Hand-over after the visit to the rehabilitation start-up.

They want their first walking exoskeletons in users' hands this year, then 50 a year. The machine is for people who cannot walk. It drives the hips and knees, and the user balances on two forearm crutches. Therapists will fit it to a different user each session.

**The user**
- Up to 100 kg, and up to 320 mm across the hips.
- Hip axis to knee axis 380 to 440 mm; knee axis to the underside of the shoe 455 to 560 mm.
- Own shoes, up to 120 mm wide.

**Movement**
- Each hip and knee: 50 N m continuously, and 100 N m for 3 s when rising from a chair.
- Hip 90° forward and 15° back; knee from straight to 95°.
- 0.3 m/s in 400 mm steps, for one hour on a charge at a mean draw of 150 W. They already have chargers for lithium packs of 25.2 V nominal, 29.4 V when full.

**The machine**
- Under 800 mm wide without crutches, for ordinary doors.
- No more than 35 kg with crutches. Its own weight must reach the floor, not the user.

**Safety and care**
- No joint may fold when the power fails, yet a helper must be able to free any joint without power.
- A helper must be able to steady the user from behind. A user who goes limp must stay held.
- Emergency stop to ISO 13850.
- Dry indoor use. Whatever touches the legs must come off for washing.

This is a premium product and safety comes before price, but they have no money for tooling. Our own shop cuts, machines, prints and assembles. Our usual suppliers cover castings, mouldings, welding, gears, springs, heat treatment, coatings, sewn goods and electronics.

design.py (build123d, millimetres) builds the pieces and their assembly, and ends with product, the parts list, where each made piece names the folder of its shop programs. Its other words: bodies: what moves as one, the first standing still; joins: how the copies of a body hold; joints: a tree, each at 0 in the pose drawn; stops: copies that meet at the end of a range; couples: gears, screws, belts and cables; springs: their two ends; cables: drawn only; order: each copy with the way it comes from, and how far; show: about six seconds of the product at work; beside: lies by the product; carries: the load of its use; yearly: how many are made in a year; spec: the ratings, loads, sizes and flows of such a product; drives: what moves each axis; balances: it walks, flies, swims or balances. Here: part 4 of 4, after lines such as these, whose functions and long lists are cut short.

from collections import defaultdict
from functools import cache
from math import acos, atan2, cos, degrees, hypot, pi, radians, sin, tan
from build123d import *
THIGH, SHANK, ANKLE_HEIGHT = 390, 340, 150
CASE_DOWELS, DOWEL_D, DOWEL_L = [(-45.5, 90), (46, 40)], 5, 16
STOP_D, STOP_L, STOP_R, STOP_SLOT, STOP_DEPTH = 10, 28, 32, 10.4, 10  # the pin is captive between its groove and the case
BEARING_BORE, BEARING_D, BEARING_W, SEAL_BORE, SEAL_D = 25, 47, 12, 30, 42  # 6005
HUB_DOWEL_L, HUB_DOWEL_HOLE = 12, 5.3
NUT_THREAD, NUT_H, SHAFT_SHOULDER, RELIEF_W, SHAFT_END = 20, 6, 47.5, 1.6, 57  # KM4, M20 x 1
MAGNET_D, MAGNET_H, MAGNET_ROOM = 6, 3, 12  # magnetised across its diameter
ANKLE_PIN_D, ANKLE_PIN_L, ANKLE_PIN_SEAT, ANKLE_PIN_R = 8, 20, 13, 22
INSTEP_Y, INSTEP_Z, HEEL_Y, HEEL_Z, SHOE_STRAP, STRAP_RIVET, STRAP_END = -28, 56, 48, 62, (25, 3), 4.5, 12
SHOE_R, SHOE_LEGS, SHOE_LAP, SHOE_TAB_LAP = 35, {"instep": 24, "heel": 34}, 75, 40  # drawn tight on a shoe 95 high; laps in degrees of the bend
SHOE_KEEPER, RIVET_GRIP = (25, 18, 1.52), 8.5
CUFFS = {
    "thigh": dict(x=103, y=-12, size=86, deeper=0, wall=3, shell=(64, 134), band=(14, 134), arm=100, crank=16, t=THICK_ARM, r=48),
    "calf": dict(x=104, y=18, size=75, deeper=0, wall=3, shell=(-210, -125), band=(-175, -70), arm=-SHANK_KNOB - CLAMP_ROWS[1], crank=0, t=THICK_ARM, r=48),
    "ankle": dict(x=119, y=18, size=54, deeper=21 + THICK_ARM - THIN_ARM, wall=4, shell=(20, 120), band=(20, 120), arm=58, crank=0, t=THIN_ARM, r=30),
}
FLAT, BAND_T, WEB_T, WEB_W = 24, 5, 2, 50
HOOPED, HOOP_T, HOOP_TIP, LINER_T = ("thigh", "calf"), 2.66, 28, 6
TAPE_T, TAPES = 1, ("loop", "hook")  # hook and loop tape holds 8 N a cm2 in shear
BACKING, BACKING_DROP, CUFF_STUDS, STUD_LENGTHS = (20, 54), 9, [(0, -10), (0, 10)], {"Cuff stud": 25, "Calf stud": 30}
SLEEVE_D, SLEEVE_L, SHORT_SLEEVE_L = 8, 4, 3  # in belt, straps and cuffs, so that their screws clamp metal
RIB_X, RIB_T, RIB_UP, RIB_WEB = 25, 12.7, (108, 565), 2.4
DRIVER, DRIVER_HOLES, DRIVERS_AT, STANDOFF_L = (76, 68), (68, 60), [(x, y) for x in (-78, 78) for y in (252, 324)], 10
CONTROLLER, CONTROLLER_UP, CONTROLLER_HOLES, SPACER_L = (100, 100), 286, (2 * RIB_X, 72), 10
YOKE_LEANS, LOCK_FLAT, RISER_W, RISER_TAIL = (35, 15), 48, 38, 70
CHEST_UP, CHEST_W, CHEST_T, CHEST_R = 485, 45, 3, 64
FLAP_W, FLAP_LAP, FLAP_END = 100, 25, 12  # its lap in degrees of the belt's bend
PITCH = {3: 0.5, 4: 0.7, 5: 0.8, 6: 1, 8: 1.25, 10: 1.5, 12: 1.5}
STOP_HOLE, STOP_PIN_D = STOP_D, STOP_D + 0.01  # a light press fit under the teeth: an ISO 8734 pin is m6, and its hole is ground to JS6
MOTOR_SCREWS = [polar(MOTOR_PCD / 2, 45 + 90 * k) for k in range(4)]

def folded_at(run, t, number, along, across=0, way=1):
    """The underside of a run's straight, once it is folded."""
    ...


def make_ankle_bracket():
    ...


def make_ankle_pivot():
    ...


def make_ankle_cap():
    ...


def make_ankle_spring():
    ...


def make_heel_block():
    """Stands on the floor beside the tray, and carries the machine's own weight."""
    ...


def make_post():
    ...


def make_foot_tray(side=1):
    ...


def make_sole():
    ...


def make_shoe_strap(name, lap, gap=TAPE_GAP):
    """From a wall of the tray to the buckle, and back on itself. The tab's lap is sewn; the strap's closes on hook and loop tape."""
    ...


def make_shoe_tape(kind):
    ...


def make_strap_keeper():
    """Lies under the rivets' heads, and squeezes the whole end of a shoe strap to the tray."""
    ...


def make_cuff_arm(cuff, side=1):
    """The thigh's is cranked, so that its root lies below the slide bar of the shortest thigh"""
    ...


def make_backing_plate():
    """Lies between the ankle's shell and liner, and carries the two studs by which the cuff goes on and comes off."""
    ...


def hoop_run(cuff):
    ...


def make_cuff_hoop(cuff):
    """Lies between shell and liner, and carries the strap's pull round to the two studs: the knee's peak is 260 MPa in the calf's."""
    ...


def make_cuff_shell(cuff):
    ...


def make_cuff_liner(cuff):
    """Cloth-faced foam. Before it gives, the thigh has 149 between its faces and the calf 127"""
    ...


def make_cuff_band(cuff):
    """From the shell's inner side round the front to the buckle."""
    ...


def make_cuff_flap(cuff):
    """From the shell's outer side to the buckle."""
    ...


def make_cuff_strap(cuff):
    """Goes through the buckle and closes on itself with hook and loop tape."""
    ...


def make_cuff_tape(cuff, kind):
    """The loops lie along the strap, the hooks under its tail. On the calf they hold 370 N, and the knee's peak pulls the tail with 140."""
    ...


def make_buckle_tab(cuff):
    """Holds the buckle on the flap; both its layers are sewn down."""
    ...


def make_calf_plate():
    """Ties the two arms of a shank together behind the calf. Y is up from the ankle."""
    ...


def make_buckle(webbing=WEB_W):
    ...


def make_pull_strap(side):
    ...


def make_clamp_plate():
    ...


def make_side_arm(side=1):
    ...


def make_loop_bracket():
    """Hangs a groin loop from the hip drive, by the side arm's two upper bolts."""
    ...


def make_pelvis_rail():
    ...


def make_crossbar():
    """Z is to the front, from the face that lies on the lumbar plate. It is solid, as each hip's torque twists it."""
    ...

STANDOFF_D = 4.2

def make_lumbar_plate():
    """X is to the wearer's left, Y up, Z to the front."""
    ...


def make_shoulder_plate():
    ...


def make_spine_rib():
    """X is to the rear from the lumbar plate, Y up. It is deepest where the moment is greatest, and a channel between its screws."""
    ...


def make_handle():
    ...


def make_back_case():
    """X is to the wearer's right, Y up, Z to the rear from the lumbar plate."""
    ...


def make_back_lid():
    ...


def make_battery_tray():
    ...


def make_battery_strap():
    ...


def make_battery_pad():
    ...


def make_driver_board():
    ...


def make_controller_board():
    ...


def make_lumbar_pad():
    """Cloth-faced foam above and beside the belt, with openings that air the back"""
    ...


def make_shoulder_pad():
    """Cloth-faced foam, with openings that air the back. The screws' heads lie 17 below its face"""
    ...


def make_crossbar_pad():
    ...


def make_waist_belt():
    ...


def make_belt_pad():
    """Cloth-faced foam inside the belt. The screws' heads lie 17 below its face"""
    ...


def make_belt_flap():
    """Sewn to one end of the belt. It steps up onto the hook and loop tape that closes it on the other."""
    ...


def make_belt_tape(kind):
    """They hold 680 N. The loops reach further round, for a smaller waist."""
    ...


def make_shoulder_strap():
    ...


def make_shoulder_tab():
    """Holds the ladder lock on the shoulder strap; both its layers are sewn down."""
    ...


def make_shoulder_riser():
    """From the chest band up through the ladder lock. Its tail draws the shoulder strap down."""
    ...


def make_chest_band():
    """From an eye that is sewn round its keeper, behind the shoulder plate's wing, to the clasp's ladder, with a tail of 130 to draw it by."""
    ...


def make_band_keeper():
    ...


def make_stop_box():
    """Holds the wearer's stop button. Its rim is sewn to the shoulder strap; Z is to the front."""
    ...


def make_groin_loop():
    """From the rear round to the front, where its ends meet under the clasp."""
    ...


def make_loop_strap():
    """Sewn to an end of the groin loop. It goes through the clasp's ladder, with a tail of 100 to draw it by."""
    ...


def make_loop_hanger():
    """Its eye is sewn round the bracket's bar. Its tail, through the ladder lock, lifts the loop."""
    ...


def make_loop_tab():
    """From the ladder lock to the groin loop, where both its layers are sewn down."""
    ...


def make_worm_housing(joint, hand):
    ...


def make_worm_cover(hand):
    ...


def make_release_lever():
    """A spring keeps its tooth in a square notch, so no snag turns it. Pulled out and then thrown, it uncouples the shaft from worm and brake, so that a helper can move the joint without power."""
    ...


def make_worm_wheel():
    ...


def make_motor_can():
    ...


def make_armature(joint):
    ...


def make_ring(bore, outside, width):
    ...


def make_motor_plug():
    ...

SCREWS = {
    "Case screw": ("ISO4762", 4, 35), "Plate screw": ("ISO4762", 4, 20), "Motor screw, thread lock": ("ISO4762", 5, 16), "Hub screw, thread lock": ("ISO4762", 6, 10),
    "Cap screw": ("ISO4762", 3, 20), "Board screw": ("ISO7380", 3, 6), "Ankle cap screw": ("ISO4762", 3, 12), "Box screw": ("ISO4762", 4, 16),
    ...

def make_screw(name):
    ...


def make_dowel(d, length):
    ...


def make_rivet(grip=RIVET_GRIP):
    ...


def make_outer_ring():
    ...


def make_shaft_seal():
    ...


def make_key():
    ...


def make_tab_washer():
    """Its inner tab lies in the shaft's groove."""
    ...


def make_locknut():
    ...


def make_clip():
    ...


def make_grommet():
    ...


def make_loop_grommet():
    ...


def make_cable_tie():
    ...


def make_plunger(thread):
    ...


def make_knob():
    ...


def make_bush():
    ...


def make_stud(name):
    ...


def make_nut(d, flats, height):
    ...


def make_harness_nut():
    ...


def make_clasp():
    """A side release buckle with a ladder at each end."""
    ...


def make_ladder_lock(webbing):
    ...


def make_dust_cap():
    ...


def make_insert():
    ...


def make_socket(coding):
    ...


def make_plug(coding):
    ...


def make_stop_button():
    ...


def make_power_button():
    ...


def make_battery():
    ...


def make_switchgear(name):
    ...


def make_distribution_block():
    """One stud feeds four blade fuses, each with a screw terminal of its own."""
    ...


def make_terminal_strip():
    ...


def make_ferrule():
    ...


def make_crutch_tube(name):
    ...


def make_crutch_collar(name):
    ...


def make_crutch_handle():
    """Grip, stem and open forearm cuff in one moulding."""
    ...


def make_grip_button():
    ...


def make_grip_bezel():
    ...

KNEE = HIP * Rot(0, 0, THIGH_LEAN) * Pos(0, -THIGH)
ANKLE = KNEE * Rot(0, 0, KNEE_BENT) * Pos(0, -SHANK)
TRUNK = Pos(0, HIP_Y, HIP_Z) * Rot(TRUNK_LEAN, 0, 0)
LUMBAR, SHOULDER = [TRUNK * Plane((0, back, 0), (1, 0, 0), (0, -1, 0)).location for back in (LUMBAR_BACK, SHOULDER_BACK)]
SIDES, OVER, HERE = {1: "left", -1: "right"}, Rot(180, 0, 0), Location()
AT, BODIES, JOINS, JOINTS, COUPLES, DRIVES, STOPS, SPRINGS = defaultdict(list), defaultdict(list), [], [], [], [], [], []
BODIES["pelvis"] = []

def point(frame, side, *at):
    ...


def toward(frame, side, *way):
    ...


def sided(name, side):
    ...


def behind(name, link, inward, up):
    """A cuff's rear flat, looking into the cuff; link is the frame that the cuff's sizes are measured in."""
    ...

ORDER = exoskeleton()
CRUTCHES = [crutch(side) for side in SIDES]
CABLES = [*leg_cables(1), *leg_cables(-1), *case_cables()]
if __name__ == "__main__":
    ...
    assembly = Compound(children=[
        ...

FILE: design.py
        *[place * make_ankle_bracket() for place in AT["Ankle bracket"]],  # Ankle bracket
        *[place * make_ankle_pivot() for place in AT["Ankle pivot"]],  # Ankle pivot
        *[place * make_ankle_cap() for place in AT["Ankle cap"]],  # Ankle cap
        *[place * make_ankle_spring() for place in AT["Ankle spring"]],  # Ankle spring
        *[place * make_heel_block() for place in AT["Heel block"]],  # Heel block
        *[place * make_post() for place in AT["Post"]],  # Post
        *[place * make_foot_tray(1) for place in AT["Left foot tray"]],  # Left foot tray
        *[place * make_foot_tray(-1) for place in AT["Right foot tray"]],  # Right foot tray
        *[place * make_sole() for place in AT["Sole"]],  # Sole
        *[place * make_shoe_strap("instep", SHOE_LAP, 2 * TAPE_T) for place in AT["Instep strap"]],  # Instep strap
        *[place * make_shoe_strap("instep", SHOE_TAB_LAP) for place in AT["Instep buckle tab"]],  # Instep buckle tab
        *[place * make_shoe_strap("heel", SHOE_LAP, 2 * TAPE_T) for place in AT["Heel strap"]],  # Heel strap
        *[place * make_shoe_strap("heel", SHOE_TAB_LAP) for place in AT["Heel buckle tab"]],  # Heel buckle tab
        *[place * make_buckle(SHOE_STRAP[0]) for place in AT["Shoe buckle"]],  # Shoe buckle
        *[place * make_strap_keeper() for place in AT["Strap keeper"]],  # Strap keeper
        *[place * make_cuff_arm("thigh", 1) for place in AT["Left thigh cuff arm"]],  # Left thigh cuff arm
        *[place * make_cuff_arm("thigh", -1) for place in AT["Right thigh cuff arm"]],  # Right thigh cuff arm
        *[place * make_cuff_hoop("thigh") for place in AT["Thigh hoop"]],  # Thigh hoop
        *[place * make_cuff_shell("thigh") for place in AT["Thigh shell"]],  # Thigh shell
        *[place * make_cuff_liner("thigh") for place in AT["Thigh liner"]],  # Thigh liner
        *[place * make_cuff_band("thigh") for place in AT["Thigh band"]],  # Thigh band
        *[place * make_cuff_flap("thigh") for place in AT["Thigh flap"]],  # Thigh flap
        *[place * make_cuff_strap("thigh") for place in AT["Thigh strap"]],  # Thigh strap
        *[place * make_buckle_tab("thigh") for place in AT["Thigh buckle tab"]],  # Thigh buckle tab
        *[place * make_cuff_arm("calf") for place in AT["Calf cuff arm"]],  # Calf cuff arm
        *[place * make_cuff_hoop("calf") for place in AT["Calf hoop"]],  # Calf hoop
        *[place * make_cuff_shell("calf") for place in AT["Calf shell"]],  # Calf shell
        *[place * make_cuff_liner("calf") for place in AT["Calf liner"]],  # Calf liner
        *[place * make_cuff_band("calf") for place in AT["Calf band"]],  # Calf band
        *[place * make_cuff_flap("calf") for place in AT["Calf flap"]],  # Calf flap
        *[place * make_cuff_strap("calf") for place in AT["Calf strap"]],  # Calf strap
        *[place * make_buckle_tab("calf") for place in AT["Calf buckle tab"]],  # Calf buckle tab
        *[place * make_cuff_arm("ankle") for place in AT["Ankle cuff arm"]],  # Ankle cuff arm
        *[place * make_cuff_shell("ankle") for place in AT["Ankle shell"]],  # Ankle shell
        *[place * make_cuff_liner("ankle") for place in AT["Ankle liner"]],  # Ankle liner
        *[place * make_cuff_band("ankle") for place in AT["Ankle band"]],  # Ankle band
        *[place * make_cuff_flap("ankle") for place in AT["Ankle flap"]],  # Ankle flap
        *[place * make_cuff_strap("ankle") for place in AT["Ankle strap"]],  # Ankle strap
        *[place * make_buckle_tab("ankle") for place in AT["Ankle buckle tab"]],  # Ankle buckle tab
        *[place * make_calf_plate() for place in AT["Calf plate"]],  # Calf plate
        *[place * make_backing_plate() for place in AT["Backing plate"]],  # Backing plate
        *[place * make_buckle() for place in AT["Buckle"]],  # Buckle
        *[place * make_pull_strap(1) for place in AT["Calf pull strap"]],  # Calf pull strap
        *[place * make_pull_strap(-1) for place in AT["Thigh pull strap"]],  # Thigh pull strap
        *[place * make_clamp_plate() for place in AT["Clamp plate"]],  # Clamp plate
        *[place * make_side_arm(1) for place in AT["Left side arm"]],  # Left side arm
        *[place * make_side_arm(-1) for place in AT["Right side arm"]],  # Right side arm
        *[place * make_pelvis_rail() for place in AT["Pelvis rail"]],  # Pelvis rail
        *[place * make_crossbar() for place in AT["Crossbar"]],  # Crossbar
        *[place * make_lumbar_plate() for place in AT["Lumbar plate"]],  # Lumbar plate
        *[place * make_shoulder_plate() for place in AT["Shoulder plate"]],  # Shoulder plate
        *[place * make_spine_rib() for place in AT["Spine rib"]],  # Spine rib
        *[place * make_handle() for place in AT["Handle"]],  # Handle
        *[place * make_back_case() for place in AT["Back case"]],  # Back case
        *[place * make_back_lid() for place in AT["Back lid"]],  # Back lid
        *[place * make_battery_tray() for place in AT["Battery tray"]],  # Battery tray
        *[place * make_battery_strap() for place in AT["Battery strap"]],  # Battery strap
        *[place * make_battery_pad() for place in AT["Battery pad"]],  # Battery pad
        *[place * make_driver_board() for place in AT["Driver board"]],  # Driver board
        *[place * make_controller_board() for place in AT["Controller board"]],  # Controller board
        *[place * make_lumbar_pad() for place in AT["Lumbar pad"]],  # Lumbar pad
        *[place * make_shoulder_pad() for place in AT["Shoulder pad"]],  # Shoulder pad
        *[place * make_waist_belt() for place in AT["Waist belt"]],  # Waist belt
        *[place * make_belt_flap() for place in AT["Belt flap"]],  # Belt flap
        *[place * make_belt_pad() for place in AT["Belt pad"]],  # Belt pad
        *[place * make_crossbar_pad() for place in AT["Crossbar pad"]],  # Crossbar pad
        *[place * make_shoulder_strap() for place in AT["Shoulder strap"]],  # Shoulder strap
        *[place * make_shoulder_tab() for place in AT["Shoulder tab"]],  # Shoulder tab
        *[place * make_shoulder_riser() for place in AT["Shoulder riser"]],  # Shoulder riser
        *[place * make_chest_band() for place in AT["Chest band"]],  # Chest band
        *[place * make_band_keeper() for place in AT["Band keeper"]],  # Band keeper
        *[place * make_groin_loop() for place in AT["Groin loop"]],  # Groin loop
        *[place * make_loop_hanger() for place in AT["Loop hanger"]],  # Loop hanger
        *[place * make_loop_tab() for place in AT["Loop tab"]],  # Loop tab
        *[place * make_loop_strap() for place in AT["Loop strap"]],  # Loop strap
        *[place * make_loop_bracket() for place in AT["Loop bracket"]],  # Loop bracket
        *[place * make_stop_box() for place in AT["Stop box"]],  # Stop box
        *[place * make_worm_housing("hip", -1) for place in AT["Left hip worm housing"]],  # Left hip worm housing
        *[place * make_worm_housing("hip", 1) for place in AT["Right hip worm housing"]],  # Right hip worm housing
        *[place * make_armature("hip") for place in AT["Hip armature"]],  # Hip armature
        *[place * make_worm_housing("knee", 1) for place in AT["Left knee worm housing"]],  # Left knee worm housing
        *[place * make_worm_housing("knee", -1) for place in AT["Right knee worm housing"]],  # Right knee worm housing
        *[place * make_armature("knee") for place in AT["Knee armature"]],  # Knee armature
        *[place * make_worm_cover(1) for place in AT["Worm cover A"]],  # Worm cover A
        *[place * make_worm_cover(-1) for place in AT["Worm cover B"]],  # Worm cover B
        *[place * make_worm_wheel() for place in AT["Worm wheel"]],  # Worm wheel
        *[place * make_motor_can() for place in AT["Motor can"]],  # Motor can
        *[place * make_ring(8.06, 22, 7) for place in AT["Armature bearing"]],  # Armature bearing
        *[place * make_ring(20.06, 35, 10) for place in AT["Worm wheel bearing"]],  # Worm wheel bearing
        *[place * make_ring(8.2, 56, 16) for place in AT["Motor brake"]],  # Motor brake
        *[place * make_ring(8.2, 30, 8) for place in AT["Motor encoder"]],  # Motor encoder
        *[place * make_motor_plug() for place in AT["Motor plug"]],  # Motor plug
        *[place * make_release_lever() for place in AT["Release lever"]],  # Release lever
        *[place * make_outer_ring() for place in AT["Bearing outer ring"]],  # Bearing outer ring
        *[place * make_ring(BEARING_BORE, 32, BEARING_W) for place in AT["Bearing inner ring"]],  # Bearing inner ring
        *[place * make_shaft_seal() for place in AT["Shaft seal"]],  # Shaft seal
        *[place * make_key() for place in AT["Key"]],  # Key
        *[place * make_locknut() for place in AT["Locknut"]],  # Locknut
        *[place * make_tab_washer() for place in AT["Tab washer"]],  # Tab washer
        *[place * make_clip() for place in AT["Pinion clip"]],  # Pinion clip
        *[place * make_dowel(MAGNET_D, MAGNET_H) for place in AT["Sensor magnet"]],  # Sensor magnet
        *[place * make_dowel(DOWEL_D, DOWEL_L) for place in AT["Case dowel"]],  # Case dowel
        *[place * make_dowel(DOWEL_D, HUB_DOWEL_L) for place in AT["Hub dowel"]],  # Hub dowel
        *[place * make_dowel(STOP_PIN_D, STOP_L) for place in AT["Stop pin"]],  # Stop pin
        *[place * make_dowel(ANKLE_PIN_D, ANKLE_PIN_L) for place in AT["Ankle pin"]],  # Ankle pin
        *[place * make_grommet() for place in AT["Grommet"]],  # Grommet
        *[place * make_loop_grommet() for place in AT["Loop grommet"]],  # Loop grommet
        *[place * make_cable_tie() for place in AT["Cable tie"]],  # Cable tie
        *[place * make_ring(5.3, SLEEVE_D, SLEEVE_L) for place in AT["Strap sleeve"]],  # Strap sleeve
        *[place * make_ring(5.3, SLEEVE_D, SHORT_SLEEVE_L) for place in AT["Short sleeve"]],  # Short sleeve
        *[place * make_cuff_tape("thigh", "loop") for place in AT["Thigh loop tape"]],  # Thigh loop tape
        *[place * make_cuff_tape("thigh", "hook") for place in AT["Thigh hook tape"]],  # Thigh hook tape
        *[place * make_cuff_tape("calf", "loop") for place in AT["Calf loop tape"]],  # Calf loop tape
        *[place * make_cuff_tape("calf", "hook") for place in AT["Calf hook tape"]],  # Calf hook tape
        *[place * make_cuff_tape("ankle", "loop") for place in AT["Ankle loop tape"]],  # Ankle loop tape
        *[place * make_cuff_tape("ankle", "hook") for place in AT["Ankle hook tape"]],  # Ankle hook tape
        *[place * make_shoe_tape("loop") for place in AT["Shoe loop tape"]],  # Shoe loop tape
        *[place * make_shoe_tape("hook") for place in AT["Shoe hook tape"]],  # Shoe hook tape
        *[place * make_belt_tape("loop") for place in AT["Belt loop tape"]],  # Belt loop tape
        *[place * make_belt_tape("hook") for place in AT["Belt hook tape"]],  # Belt hook tape
        *[place * make_plunger(14) for place in AT["Long plunger"]],  # Long plunger
        *[place * make_knob() for place in AT["Long plunger knob"]],  # Long plunger knob
        *[place * make_plunger(8) for place in AT["Short plunger"]],  # Short plunger
        *[place * make_knob() for place in AT["Short plunger knob"]],  # Short plunger knob
        *[place * make_ring(6.6, 22, 2) for place in AT["Pivot washer"]],  # Pivot washer
        *[place * make_bush() for place in AT["Ankle bush"]],  # Ankle bush
        *[place * make_rivet() for place in AT["Strap rivet"]],  # Strap rivet
        *[place * make_stud("Cuff stud") for place in AT["Cuff stud"]],  # Cuff stud
        *[place * make_stud("Calf stud") for place in AT["Calf stud"]],  # Calf stud
        *[place * make_clasp() for place in AT["Clasp"]],  # Clasp
        *[place * make_ladder_lock(RISER_W) for place in AT["Shoulder lock"]],  # Shoulder lock
        *[place * make_ladder_lock(WEB_W) for place in AT["Hanger lock"]],  # Hanger lock
        *[place * make_dust_cap() for place in AT["Dust cap"]],  # Dust cap
        *[place * make_ring(3, STANDOFF_D, STANDOFF_L) for place in AT["Standoff"]],  # Standoff
        *[place * make_insert() for place in AT["Insert"]],  # Insert
        *[place * make_ring(3.2, 6, SPACER_L) for place in AT["Board spacer"]],  # Board spacer
        *[place * make_ring(5.3, 15, 1) for place in AT["Harness washer"]],  # Harness washer
        *[place * make_harness_nut() for place in AT["Harness nut"]],  # Harness nut
        *[place * make_socket("hip") for place in AT["Socket"]],  # Socket
        *[place * make_socket("knee") for place in AT["Knee socket"]],  # Knee socket
        *[place * make_socket("charge") for place in AT["Charge socket"]],  # Charge socket
        *[place * make_nut(16, 19, 3) for place in AT["Socket nut"]],  # Socket nut
        *[place * make_plug("hip") for place in AT["Plug"]],  # Plug
        *[place * make_plug("knee") for place in AT["Knee plug"]],  # Knee plug
        *[place * make_stop_button() for place in AT["Stop button"]],  # Stop button
        *[place * make_nut(22, 25, 3) for place in AT["Stop button nut"]],  # Stop button nut
        *[place * make_power_button() for place in AT["Power button"]],  # Power button
        *[place * make_nut(19, 22, 3) for place in AT["Power button nut"]],  # Power button nut
        *[place * make_battery() for place in AT["Battery"]],  # Battery
        *[place * make_switchgear("Contactor") for place in AT["Contactor"]],  # Contactor
        *[place * make_switchgear("Fuse holder") for place in AT["Fuse holder"]],  # Fuse holder
        *[place * make_distribution_block() for place in AT["Distribution block"]],  # Distribution block
        *[place * make_switchgear("Return block") for place in AT["Return block"]],  # Return block
        *[place * make_switchgear("Precharge fuse holder") for place in AT["Precharge fuse holder"]],  # Precharge fuse holder
        *[place * make_switchgear("Logic fuse holder") for place in AT["Logic fuse holder"]],  # Logic fuse holder
        *[place * make_switchgear("Charge fuse holder") for place in AT["Charge fuse holder"]],  # Charge fuse holder
        *[place * make_terminal_strip() for place in AT["Terminal strip"]],  # Terminal strip
        *[place * make_ferrule() for place in AT["Crutch ferrule"]],  # Crutch ferrule
        *[place * make_crutch_handle() for place in AT["Crutch handle"]],  # Crutch handle
        *[place * make_crutch_tube("lower") for place in AT["Crutch lower tube"]],  # Crutch lower tube
        *[place * make_crutch_tube("middle") for place in AT["Crutch middle tube"]],  # Crutch middle tube
        *[place * make_crutch_tube("upper") for place in AT["Crutch upper tube"]],  # Crutch upper tube
        *[place * make_crutch_collar("middle") for place in AT["Crutch middle collar"]],  # Crutch middle collar
        *[place * make_crutch_collar("upper") for place in AT["Crutch upper collar"]],  # Crutch upper collar
        *[place * make_grip_bezel() for place in AT["Crutch button bezel"]],  # Crutch button bezel
        *[place * make_grip_button() for place in AT["Crutch button"]],  # Crutch button
        *[place * make_screw("Case screw") for place in AT["Case screw"]],  # Case screw
        *[place * make_screw("Plate screw") for place in AT["Plate screw"]],  # Plate screw
        *[place * make_screw("Motor screw, thread lock") for place in AT["Motor screw, thread lock"]],  # Motor screw, thread lock
        *[place * make_screw("Hub screw, thread lock") for place in AT["Hub screw, thread lock"]],  # Hub screw, thread lock
        *[place * make_screw("Cap screw") for place in AT["Cap screw"]],  # Cap screw
        *[place * make_screw("Board screw") for place in AT["Board screw"]],  # Board screw
        *[place * make_screw("Ankle cap screw") for place in AT["Ankle cap screw"]],  # Ankle cap screw
        *[place * make_screw("Box screw") for place in AT["Box screw"]],  # Box screw
        *[place * make_screw("Clamp screw") for place in AT["Clamp screw"]],  # Clamp screw
        *[place * make_screw("Arm bolt, thread lock") for place in AT["Arm bolt, thread lock"]],  # Arm bolt, thread lock
        *[place * make_screw("Post bolt, thread lock") for place in AT["Post bolt, thread lock"]],  # Post bolt, thread lock
        *[place * make_screw("Rail bolt, thread lock") for place in AT["Rail bolt, thread lock"]],  # Rail bolt, thread lock
        *[place * make_screw("Sheet screw, thread lock") for place in AT["Sheet screw, thread lock"]],  # Sheet screw, thread lock
        *[place * make_screw("Block screw, thread lock") for place in AT["Block screw, thread lock"]],  # Block screw, thread lock
        *[place * make_screw("Crossbar screw") for place in AT["Crossbar screw"]],  # Crossbar screw
        *[place * make_screw("Harness screw") for place in AT["Harness screw"]],  # Harness screw
        *[place * make_screw("Short clamp screw") for place in AT["Short clamp screw"]],  # Short clamp screw
        *[place * make_screw("Bracket bolt, thread lock") for place in AT["Bracket bolt, thread lock"]],  # Bracket bolt, thread lock
        *[place * make_screw("Long sheet screw, thread lock") for place in AT["Long sheet screw, thread lock"]],  # Long sheet screw, thread lock
        *[place * make_screw("Pivot screw, thread lock") for place in AT["Pivot screw, thread lock"]],  # Pivot screw, thread lock
        *[place * make_screw("Cuff arm screw, thread lock") for place in AT["Cuff arm screw, thread lock"]],  # Cuff arm screw, thread lock
        *[place * make_screw("Controller screw") for place in AT["Controller screw"]],  # Controller screw
        *[place * make_screw("Hip cap screw") for place in AT["Hip cap screw"]],  # Hip cap screw
        *[place * make_screw("Lid screw") for place in AT["Lid screw"]],  # Lid screw
        *[place * make_screw("Switchgear screw, thread lock") for place in AT["Switchgear screw, thread lock"]],  # Switchgear screw, thread lock
    ])

PLATE, STRONG, BENT = [(f"aluminium {grade}", "anodised aluminium") for grade in ("6061-T6", "7075-T6", "5052-H32")]
SHAFT, GEAR = ("alloy steel 42CrMo4", "steel"), ("case-hardening steel 16MnCr5", "steel")
NYLON, CASING, CLOTH, BOARD = ("PA12", "#26262a plastic"), ("PETG", "#26262a plastic"), ("fabric", "#242426 fabric"), ("FR4", "green plastic")
PADDING = ("foam", "#242426 fabric")
GEAR_MOTOR = "worm gearbox motor 24 V 250 W 3200 rpm 0.75 N m, reducer 60:1, with Hall encoder, brake 1.2 N m and sprung pull-to-turn freewheel lever with position switch"
CRUTCH = "telescopic forearm crutch with radio button"


def made(name, stuff, **more):
    return {"folder": name.lower().replace(" ", "_"), "material": stuff[0], "finish": stuff[1], **more}


def bought(what, material, finish, grams, **more):
    return {"bought": what, "material": material, "finish": finish, "grams": grams, **more}


def thread(d, z0, z1, at=(0, 0), male=False, pitch=None):
    return {"male": male, "d": d, "pitch": pitch or PITCH[d], "from": [*at, z0], "to": [*at, z1]}


def stride(swing, hips, knees, ankles):
    """Hip, knee and ankle of the swinging leg and of the standing one."""
    legs = (SIDES[swing], SIDES[-swing])
    return {f"{side} {joint}": value for joint, pair in (("hip", hips), ("knee", knees), ("ankle", ankles)) for side, value in zip(legs, pair)}


TAPE_CUTS = {"Thigh": (WEB_W, 3, 2), "Calf": (WEB_W, 3, 2), "Ankle": (WEB_W, 2, 1.5), "Shoe": (SHOE_STRAP[0], 0.6, 0.6), "Belt": (FLAP_W, 7, 3)}  # width, and grams of loops and of hooks
CALF_HOOP_TIP = behind("calf", ANKLE, CUFFS["calf"]["wall"], SHANK + CUFFS["calf"]["shell"][1] - HOOP_TIP / 2) * folded_at(hoop_run("calf"), HOOP_T, 2, 0, way=-1)
SOCKET_THREADS = [thread(16, 0, -9, male=True, pitch=1), thread(16, 2, 9, male=True, pitch=1)]

product = {
    "name": "Lower limb walking exoskeleton",
    "yearly": 50,
    "pieces": {
        "Left gear case": made("Left gear case", PLATE),
        "Right gear case": made("Right gear case", PLATE),
        "Left hip plate": made("Left hip plate", PLATE),
        "Right hip plate": made("Right hip plate", PLATE),
        "Left thigh link": made("Left thigh link", PLATE),
        "Right thigh link": made("Right thigh link", PLATE),
        "Slide bar": made("Slide bar", PLATE),
        "Output shaft": made("Output shaft", SHAFT),
        "Thrust ring": made("Thrust ring", SHAFT),
        "Stop buffer": made("Stop buffer", ("rubber NBR", "black rubber")),
        "Gear wheel": made("Gear wheel", GEAR),
        "Pinion": made("Pinion", GEAR),
        "Sensor cap": made("Sensor cap", PLATE),
        "Sensor board": made("Sensor board", BOARD),
        "Left hip cap": made("Left hip cap", NYLON),
        "Right hip cap": made("Right hip cap", NYLON),
        "Left thigh box": made("Left thigh box", NYLON),
        "Right thigh box": made("Right thigh box", NYLON),
        "Left shank strut": made("Left shank strut", STRONG),
        "Right shank strut": made("Right shank strut", STRONG),
        "Ankle bracket": made("Ankle bracket", STRONG),
        "Ankle pivot": made("Ankle pivot", SHAFT),
        "Ankle cap": made("Ankle cap", NYLON),
        "Ankle spring": made("Ankle spring", ("spring steel", "steel")),
        "Heel block": made("Heel block", NYLON),
        "Post": made("Post", PLATE),
        "Left foot tray": made("Left foot tray", BENT),
        "Right foot tray": made("Right foot tray", BENT),
        "Sole": made("Sole", ("rubber", "black rubber")),
        "Instep strap": made("Instep strap", CLOTH),
        "Heel strap": made("Heel strap", CLOTH),
        "Instep buckle tab": made("Instep buckle tab", CLOTH),
        "Heel buckle tab": made("Heel buckle tab", CLOTH),
        "Shoe buckle": made("Shoe buckle", STRONG),
        "Strap keeper": made("Strap keeper", BENT),
        "Left thigh cuff arm": made("Left thigh cuff arm", STRONG),
        "Right thigh cuff arm": made("Right thigh cuff arm", STRONG),
        "Thigh hoop": made("Thigh hoop", STRONG),
        "Thigh shell": made("Thigh shell", ("PP", "black plastic")),
        "Thigh liner": made("Thigh liner", PADDING),
        "Thigh band": made("Thigh band", CLOTH),
        "Thigh flap": made("Thigh flap", CLOTH),
        "Thigh strap": made("Thigh strap", CLOTH),
        "Thigh buckle tab": made("Thigh buckle tab", CLOTH),
        "Calf cuff arm": made("Calf cuff arm", (STRONG[0], "black anodised aluminium")),
        "Calf hoop": made("Calf hoop", STRONG),
        "Calf shell": made("Calf shell", ("PP", "black plastic")),
        "Calf liner": made("Calf liner", PADDING),
        "Calf band": made("Calf band", CLOTH),
        "Calf flap": made("Calf flap", CLOTH),
        "Calf strap": made("Calf strap", CLOTH),
        "Calf buckle tab": made("Calf buckle tab", CLOTH),
        "Ankle cuff arm": made("Ankle cuff arm", STRONG),
        "Ankle shell": made("Ankle shell", ("PP", "black plastic")),
        "Ankle liner": made("Ankle liner", PADDING),
        "Ankle band": made("Ankle band", CLOTH),
        "Ankle flap": made("Ankle flap", CLOTH),
        "Ankle strap": made("Ankle strap", CLOTH),
        "Ankle buckle tab": made("Ankle buckle tab", CLOTH),
        "Calf plate": made("Calf plate", ("PP", "black plastic")),
        "Backing plate": made("Backing plate", PLATE),
        "Buckle": made("Buckle", STRONG),
        "Calf pull strap": made("Calf pull strap", CLOTH),
        "Thigh pull strap": made("Thigh pull strap", CLOTH),
        "Clamp plate": made("Clamp plate", PLATE),
        "Left side arm": made("Left side arm", PLATE),
        "Right side arm": made("Right side arm", PLATE),
        "Pelvis rail": made("Pelvis rail", PLATE),
        "Crossbar": made("Crossbar", PLATE),
        "Lumbar plate": made("Lumbar plate", PLATE),
        "Shoulder plate": made("Shoulder plate", STRONG),
        "Spine rib": made("Spine rib", PLATE),
        "Handle": made("Handle", ("aluminium 6061-T6", "#c8324a paint")),
        "Back case": made("Back case", CASING),
        "Back lid": made("Back lid", CASING),
        "Battery tray": made("Battery tray", BENT),
        "Battery strap": made("Battery strap", BENT),
        "Battery pad": made("Battery pad", ("foam", "black foam")),
        "Driver board": made("Driver board", BOARD),
        "Controller board": made("Controller board", BOARD),
        "Lumbar pad": made("Lumbar pad", PADDING),
        "Shoulder pad": made("Shoulder pad", PADDING),
        "Waist belt": made("Waist belt", CLOTH),
        "Belt flap": made("Belt flap", CLOTH),
        "Belt pad": made("Belt pad", PADDING),
        "Crossbar pad": made("Crossbar pad", PADDING),
        "Shoulder strap": made("Shoulder strap", CLOTH),
        "Shoulder tab": made("Shoulder tab", CLOTH),
        "Shoulder riser": made("Shoulder riser", CLOTH),
        "Chest band": made("Chest band", CLOTH),
        "Band keeper": made("Band keeper", ("stainless steel 304", "stainless steel")),
        "Groin loop": made("Groin loop", CLOTH),
        "Loop hanger": made("Loop hanger", CLOTH),
        "Loop tab": made("Loop tab", CLOTH),
        "Loop strap": made("Loop strap", CLOTH),
        "Loop bracket": made("Loop bracket", (STRONG[0], "black anodised aluminium")),
        "Stop box": made("Stop box", ("PA12", "#f2c200 plastic")),
        "Left hip worm housing": bought(GEAR_MOTOR, "aluminium A380", "aluminium", 330, threads=[thread(5, 0, 12, at) for at in MOTOR_SCREWS]),
        "Right hip worm housing": bought(GEAR_MOTOR, "aluminium A380", "aluminium", 330, threads=[thread(5, 0, 12, at) for at in MOTOR_SCREWS]),
        "Hip armature": bought(GEAR_MOTOR, "steel", "copper", 560),
        "Left knee worm housing": bought(GEAR_MOTOR, "aluminium A380", "aluminium", 330, threads=[thread(5, 0, 12, at) for at in MOTOR_SCREWS]),
        "Right knee worm housing": bought(GEAR_MOTOR, "aluminium A380", "aluminium", 330, threads=[thread(5, 0, 12, at) for at in MOTOR_SCREWS]),
        "Knee armature": bought(GEAR_MOTOR, "steel", "copper", 560),
        "Worm cover A": bought(GEAR_MOTOR, "aluminium A380", "#b4b7b6 paint", 45),
        "Worm cover B": bought(GEAR_MOTOR, "aluminium A380", "#b4b7b6 paint", 45),
        "Worm wheel": bought(GEAR_MOTOR, "steel", "brass", 220),
        "Motor can": bought(GEAR_MOTOR, "steel", "zinc steel", 740),
        "Armature bearing": bought(GEAR_MOTOR, "steel", "steel", 12),
        "Worm wheel bearing": bought(GEAR_MOTOR, "steel", "steel", 35),
        "Motor brake": bought(GEAR_MOTOR, "steel", "blackened steel", 170),
        "Motor encoder": bought(GEAR_MOTOR, "PBT", "black plastic", 10),
        "Motor plug": bought(GEAR_MOTOR, "PA6", "black plastic", 12),
        "Release lever": bought(GEAR_MOTOR, "PA6", "black plastic", 10),
        "Bearing outer ring": {"bought": "BEARING 6005"},
        "Bearing inner ring": {"bought": "BEARING 6005"},
        "Shaft seal": bought("lip seal 30 x 42 x 4, NBR", "rubber NBR", "black rubber", 5),
        "Key": bought("parallel key DIN 6885 B 8 x 7 x 18", "steel C45", "steel", 8),
        "Locknut": bought("locknut KM4 M20 x 1", "steel", "blackened steel", 20, threads=[thread(NUT_THREAD, 0, NUT_H, pitch=1)]),
        "Tab washer": bought("tab lock washer MB4, DIN 5406", "steel", "steel", 4),
        "Pinion clip": {"bought": "DIN6799 12"},
        "Sensor magnet": {"bought": "MAGNET 6x3"},
        "Case dowel": {"bought": "ISO2338 5x16"},
        "Hub dowel": {"bought": "ISO2338 5x12"},
        "Stop pin": bought("hardened dowel pin ISO 8734 10 m6 x 28", "bearing steel 100Cr6", "steel", 17),
        "Ankle pin": bought("hardened dowel pin ISO 8734 8 x 20", "bearing steel 100Cr6", "steel", 8),
        "Grommet": bought("closed grommet for a 12 mm hole", "rubber", "black rubber", 1),
        "Loop grommet": bought("grommet for a 10 mm cable, 13 mm hole", "rubber", "black rubber", 1),
        "Cable tie": bought("cable tie 3.6 mm", "PA6", "black plastic", 0.3),
        "Strap sleeve": bought("spacer 5.3 x 8 x 4", "stainless steel", "stainless steel", 1),
        "Short sleeve": bought("spacer 5.3 x 8 x 3", "stainless steel", "stainless steel", 0.7),
        **{f"{place} {kind} tape": bought(f"sew-on {kind} tape {width} mm, cut to length", *CLOTH, grams) for place, (width, *pair) in TAPE_CUTS.items() for kind, grams in zip(TAPES, pair)},
        "Long plunger": bought("index plunger M12 x 1.5 x 14, pin 6, red knob", "steel", "zinc steel", 18, threads=[thread(12, 0, -13.7, male=True)]),
        "Long plunger knob": bought("index plunger M12 x 1.5 x 14, pin 6, red knob", "PA6", "#c8322d plastic", 7),
        "Short plunger": bought("index plunger M12 x 1.5 x 8, pin 6, red knob", "steel", "zinc steel", 18, threads=[thread(12, 0, -7.7, male=True)]),
        "Short plunger knob": bought("index plunger M12 x 1.5 x 8, pin 6, red knob", "PA6", "#c8322d plastic", 7),
        "Pivot washer": bought("large washer ISO 7094 M6", "stainless steel", "stainless steel", 5),
        "Ankle bush": bought("flanged bush 16 x 18 x 12, steel-backed PTFE", "steel", "zinc steel", 6),
        "Strap rivet": {"bought": f"RIVET 4x{RIVET_GRIP:g}"},
        **{name: {"bought": f"STUD M5x{length}"} for name, length in STUD_LENGTHS.items()},
        "Clasp": bought("side release buckle for 45 mm webbing, adjustable at both ends, 1.5 kN", "acetal (POM)", "black plastic", 30),
        "Shoulder lock": bought("ladder lock buckle for 38 mm webbing", "acetal (POM)", "black plastic", 6),
        "Hanger lock": bought("ladder lock buckle for 50 mm webbing, 2 kN", "aluminium", "aluminium", 14),
        "Dust cap": bought("screw cap for an M16 socket", "brass", "nickel", 6, threads=[thread(16, 0, 7, pitch=1)]),
        "Standoff": {"bought": "STANDOFF M3x10"},
        "Insert": {"bought": "INSERT M4x8"},
        "Board spacer": bought("spacer 3.2 x 6 x 10", "aluminium", "aluminium", 1),
        "Harness washer": bought("large washer ISO 7093 M5", "stainless steel", "blackened steel", 1),
        "Harness nut": {"bought": "ISO7040 M5"},
        "Socket": bought("round panel socket M16, coding A, 2 poles of 30 A and 8 for signals", "brass", "nickel", 16, threads=SOCKET_THREADS),
        "Knee socket": bought("round panel socket M16, coding B, 2 poles of 30 A and 8 for signals", "brass", "nickel", 16, threads=SOCKET_THREADS),
        "Charge socket": bought("round panel socket M16, coding C, 2 poles of 10 A", "brass", "nickel", 16, threads=SOCKET_THREADS),

        "Socket nut": bought("panel nut M16 x 1", "brass", "nickel", 3, threads=[thread(16, 0, 3, pitch=1)]),
        "Plug": bought("round cable plug M16, coding A, 2 poles of 30 A and 8 for signals", "brass", "nickel", 18, threads=[thread(16, 0, 7, pitch=1)]),
        "Knee plug": bought("round cable plug M16, coding B, 2 poles of 30 A and 8 for signals", "brass", "nickel", 18, threads=[thread(16, 0, 7, pitch=1)]),
        "Stop button": bought("emergency stop button 22 mm, latching, 24 V 5 A", "PA6", "#d8283c plastic", 35, threads=[thread(22, 0, -10, male=True, pitch=1)]),
        "Stop button nut": bought("panel nut M22 x 1", "brass", "nickel", 4, threads=[thread(22, 0, 3, pitch=1)]),
        "Power button": bought("latching push button switch 19 mm, 24 V 5 A, with a ring of red, green and blue LEDs", "stainless steel", "stainless steel", 20, threads=[thread(19, 0, -10, male=True, pitch=1)]),
        "Power button nut": bought("panel nut M19 x 1", "brass", "nickel", 3, threads=[thread(19, 0, 3, pitch=1)]),
        "Battery": bought("lithium-ion battery 25.2 V 10 Ah, 7S2P of 21700 power cells, with 120 A protection board and thermistor", "PVC", "blue plastic", 1150),
        "Contactor": bought("contactor 24 V coil, 120 A", "PA6", "black plastic", 120),
        "Fuse holder": bought("fuse holder with 80 A slow fuse, 32 V", "PA6", "black plastic", 35),
        "Distribution block": bought("blade fuse block, 4 ways, 32 V 100 A, common stud, with four 25 A fuses", "PA6", "grey plastic", 90),
        "Return block": bought("bus bar with 2 studs, 150 A", "PA6", "black plastic", 40),
        "Precharge fuse holder": bought("fuse holder with 2 A fuse, 32 V", "PA6", "black plastic", 15),
        "Logic fuse holder": bought("fuse holder with 5 A fuse, 32 V", "PA6", "black plastic", 15),
        "Charge fuse holder": bought("fuse holder with 5 A fuse, 32 V", "PA6", "black plastic", 15),
        "Terminal strip": bought("splice block for 4 cores of 30 A and 16 for signals", "PA6", "grey plastic", 16),
        "Crutch ferrule": bought(CRUTCH, "rubber", "#55524e rubber", 60),
        "Crutch handle": bought(CRUTCH, "PP", "#2e2e30 plastic", 230),
        "Crutch lower tube": bought(CRUTCH, "aluminium", "aluminium", 60),
        "Crutch middle tube": bought(CRUTCH, "aluminium", "aluminium", 50),
        "Crutch upper tube": bought(CRUTCH, "aluminium", "aluminium", 115),
        "Crutch middle collar": bought(CRUTCH, "PA6", "black plastic", 12),
        "Crutch upper collar": bought(CRUTCH, "PA6", "black plastic", 12),
        "Crutch button bezel": bought(CRUTCH, "aluminium", "aluminium", 20),
        "Crutch button": bought(CRUTCH, "PA6", "black plastic", 25),
        **{name: {"bought": f"{standard} M{d}x{length}"} for name, (standard, d, length) in SCREWS.items()},
    },
    "bodies": dict(BODIES),
    "joins": JOINS,
    "joints": JOINTS,
    "couples": COUPLES,
    "stops": STOPS,
    "springs": SPRINGS,
    "drives": DRIVES,
    "balances": True,
    "carries": [{"on": on, "newtons": 1000} for on in (["Left foot tray-1", "Right foot tray-1"], ["Loop bracket-1", "Loop bracket-2"])],  # a wearer of 100 kg, standing, or hanging in the loops
    "beside": [copy for parts in CRUTCHES for copy in parts],
    "cables": CABLES,
    "order": ORDER + [{"put": parts, "from": [0, -1, 0], "travel": 200} for parts in CRUTCHES],
    "show": [
        {"move": stride(-1, (28, -4), (62, 2), (6, 0)), "seconds": 0.8},
        {"move": stride(-1, (24, -14), (6, 4), (0, 8)), "seconds": 0.7},
        {"move": stride(1, (-2, 8), (58, 6), (6, 0)), "seconds": 0.7},
        {"move": stride(1, (30, -4), (62, 2), (6, 0)), "seconds": 0.6},
        {"move": stride(1, (24, -14), (6, 4), (0, 8)), "seconds": 0.7},
        {"move": stride(-1, (-2, 8), (58, 6), (6, 0)), "seconds": 0.7},
        {"move": stride(-1, (28, 0), (62, 0), (6, 0)), "seconds": 0.7},
        {"move": stride(-1, (0, 0), (0, 0), (0, 0)), "seconds": 0.9},
    ],
    "spec": {"grams": 31200, "volts": 25.2, "watts": 150, "run_hours": 1,
             "loads": [{"on": "Spine rib-2", "newtons": 295, "way": toward(TRUNK, 1, 0, -1, 0), "at": point(SHOULDER, 1, RIB_X, CHEST_UP, 0)}]  # a hip's peak, held at the chest
             + [{"on": "Calf hoop-1", "newtons": 275, "way": [0, -1, 0], "at": point(CALF_HOOP_TIP, 1, 0, 0, 0)}]  # half the knee's peak at each end of the strap
             + [{"on": sided("thigh cuff arm-1", side), "newtons": 500, "way": [0, 1, 0], "at": point(behind("thigh", KNEE, 0, CUFFS["thigh"]["arm"]), side, 0, 0, 0)} for side in SIDES]  # half the wearer, rising
             + [{"on": f"Calf cuff arm-{k}", "newtons": 550, "way": [0, -1, 0], "at": point(behind("calf", ANKLE, 0, SHANK + CUFFS["calf"]["arm"]), side, 0, 0, 0)} for k, side in enumerate(SIDES, 1)]  # the knee's peak
             + [{"joint": d["joint"], "newton_metres": d["rated"]} for d in DRIVES]},
}
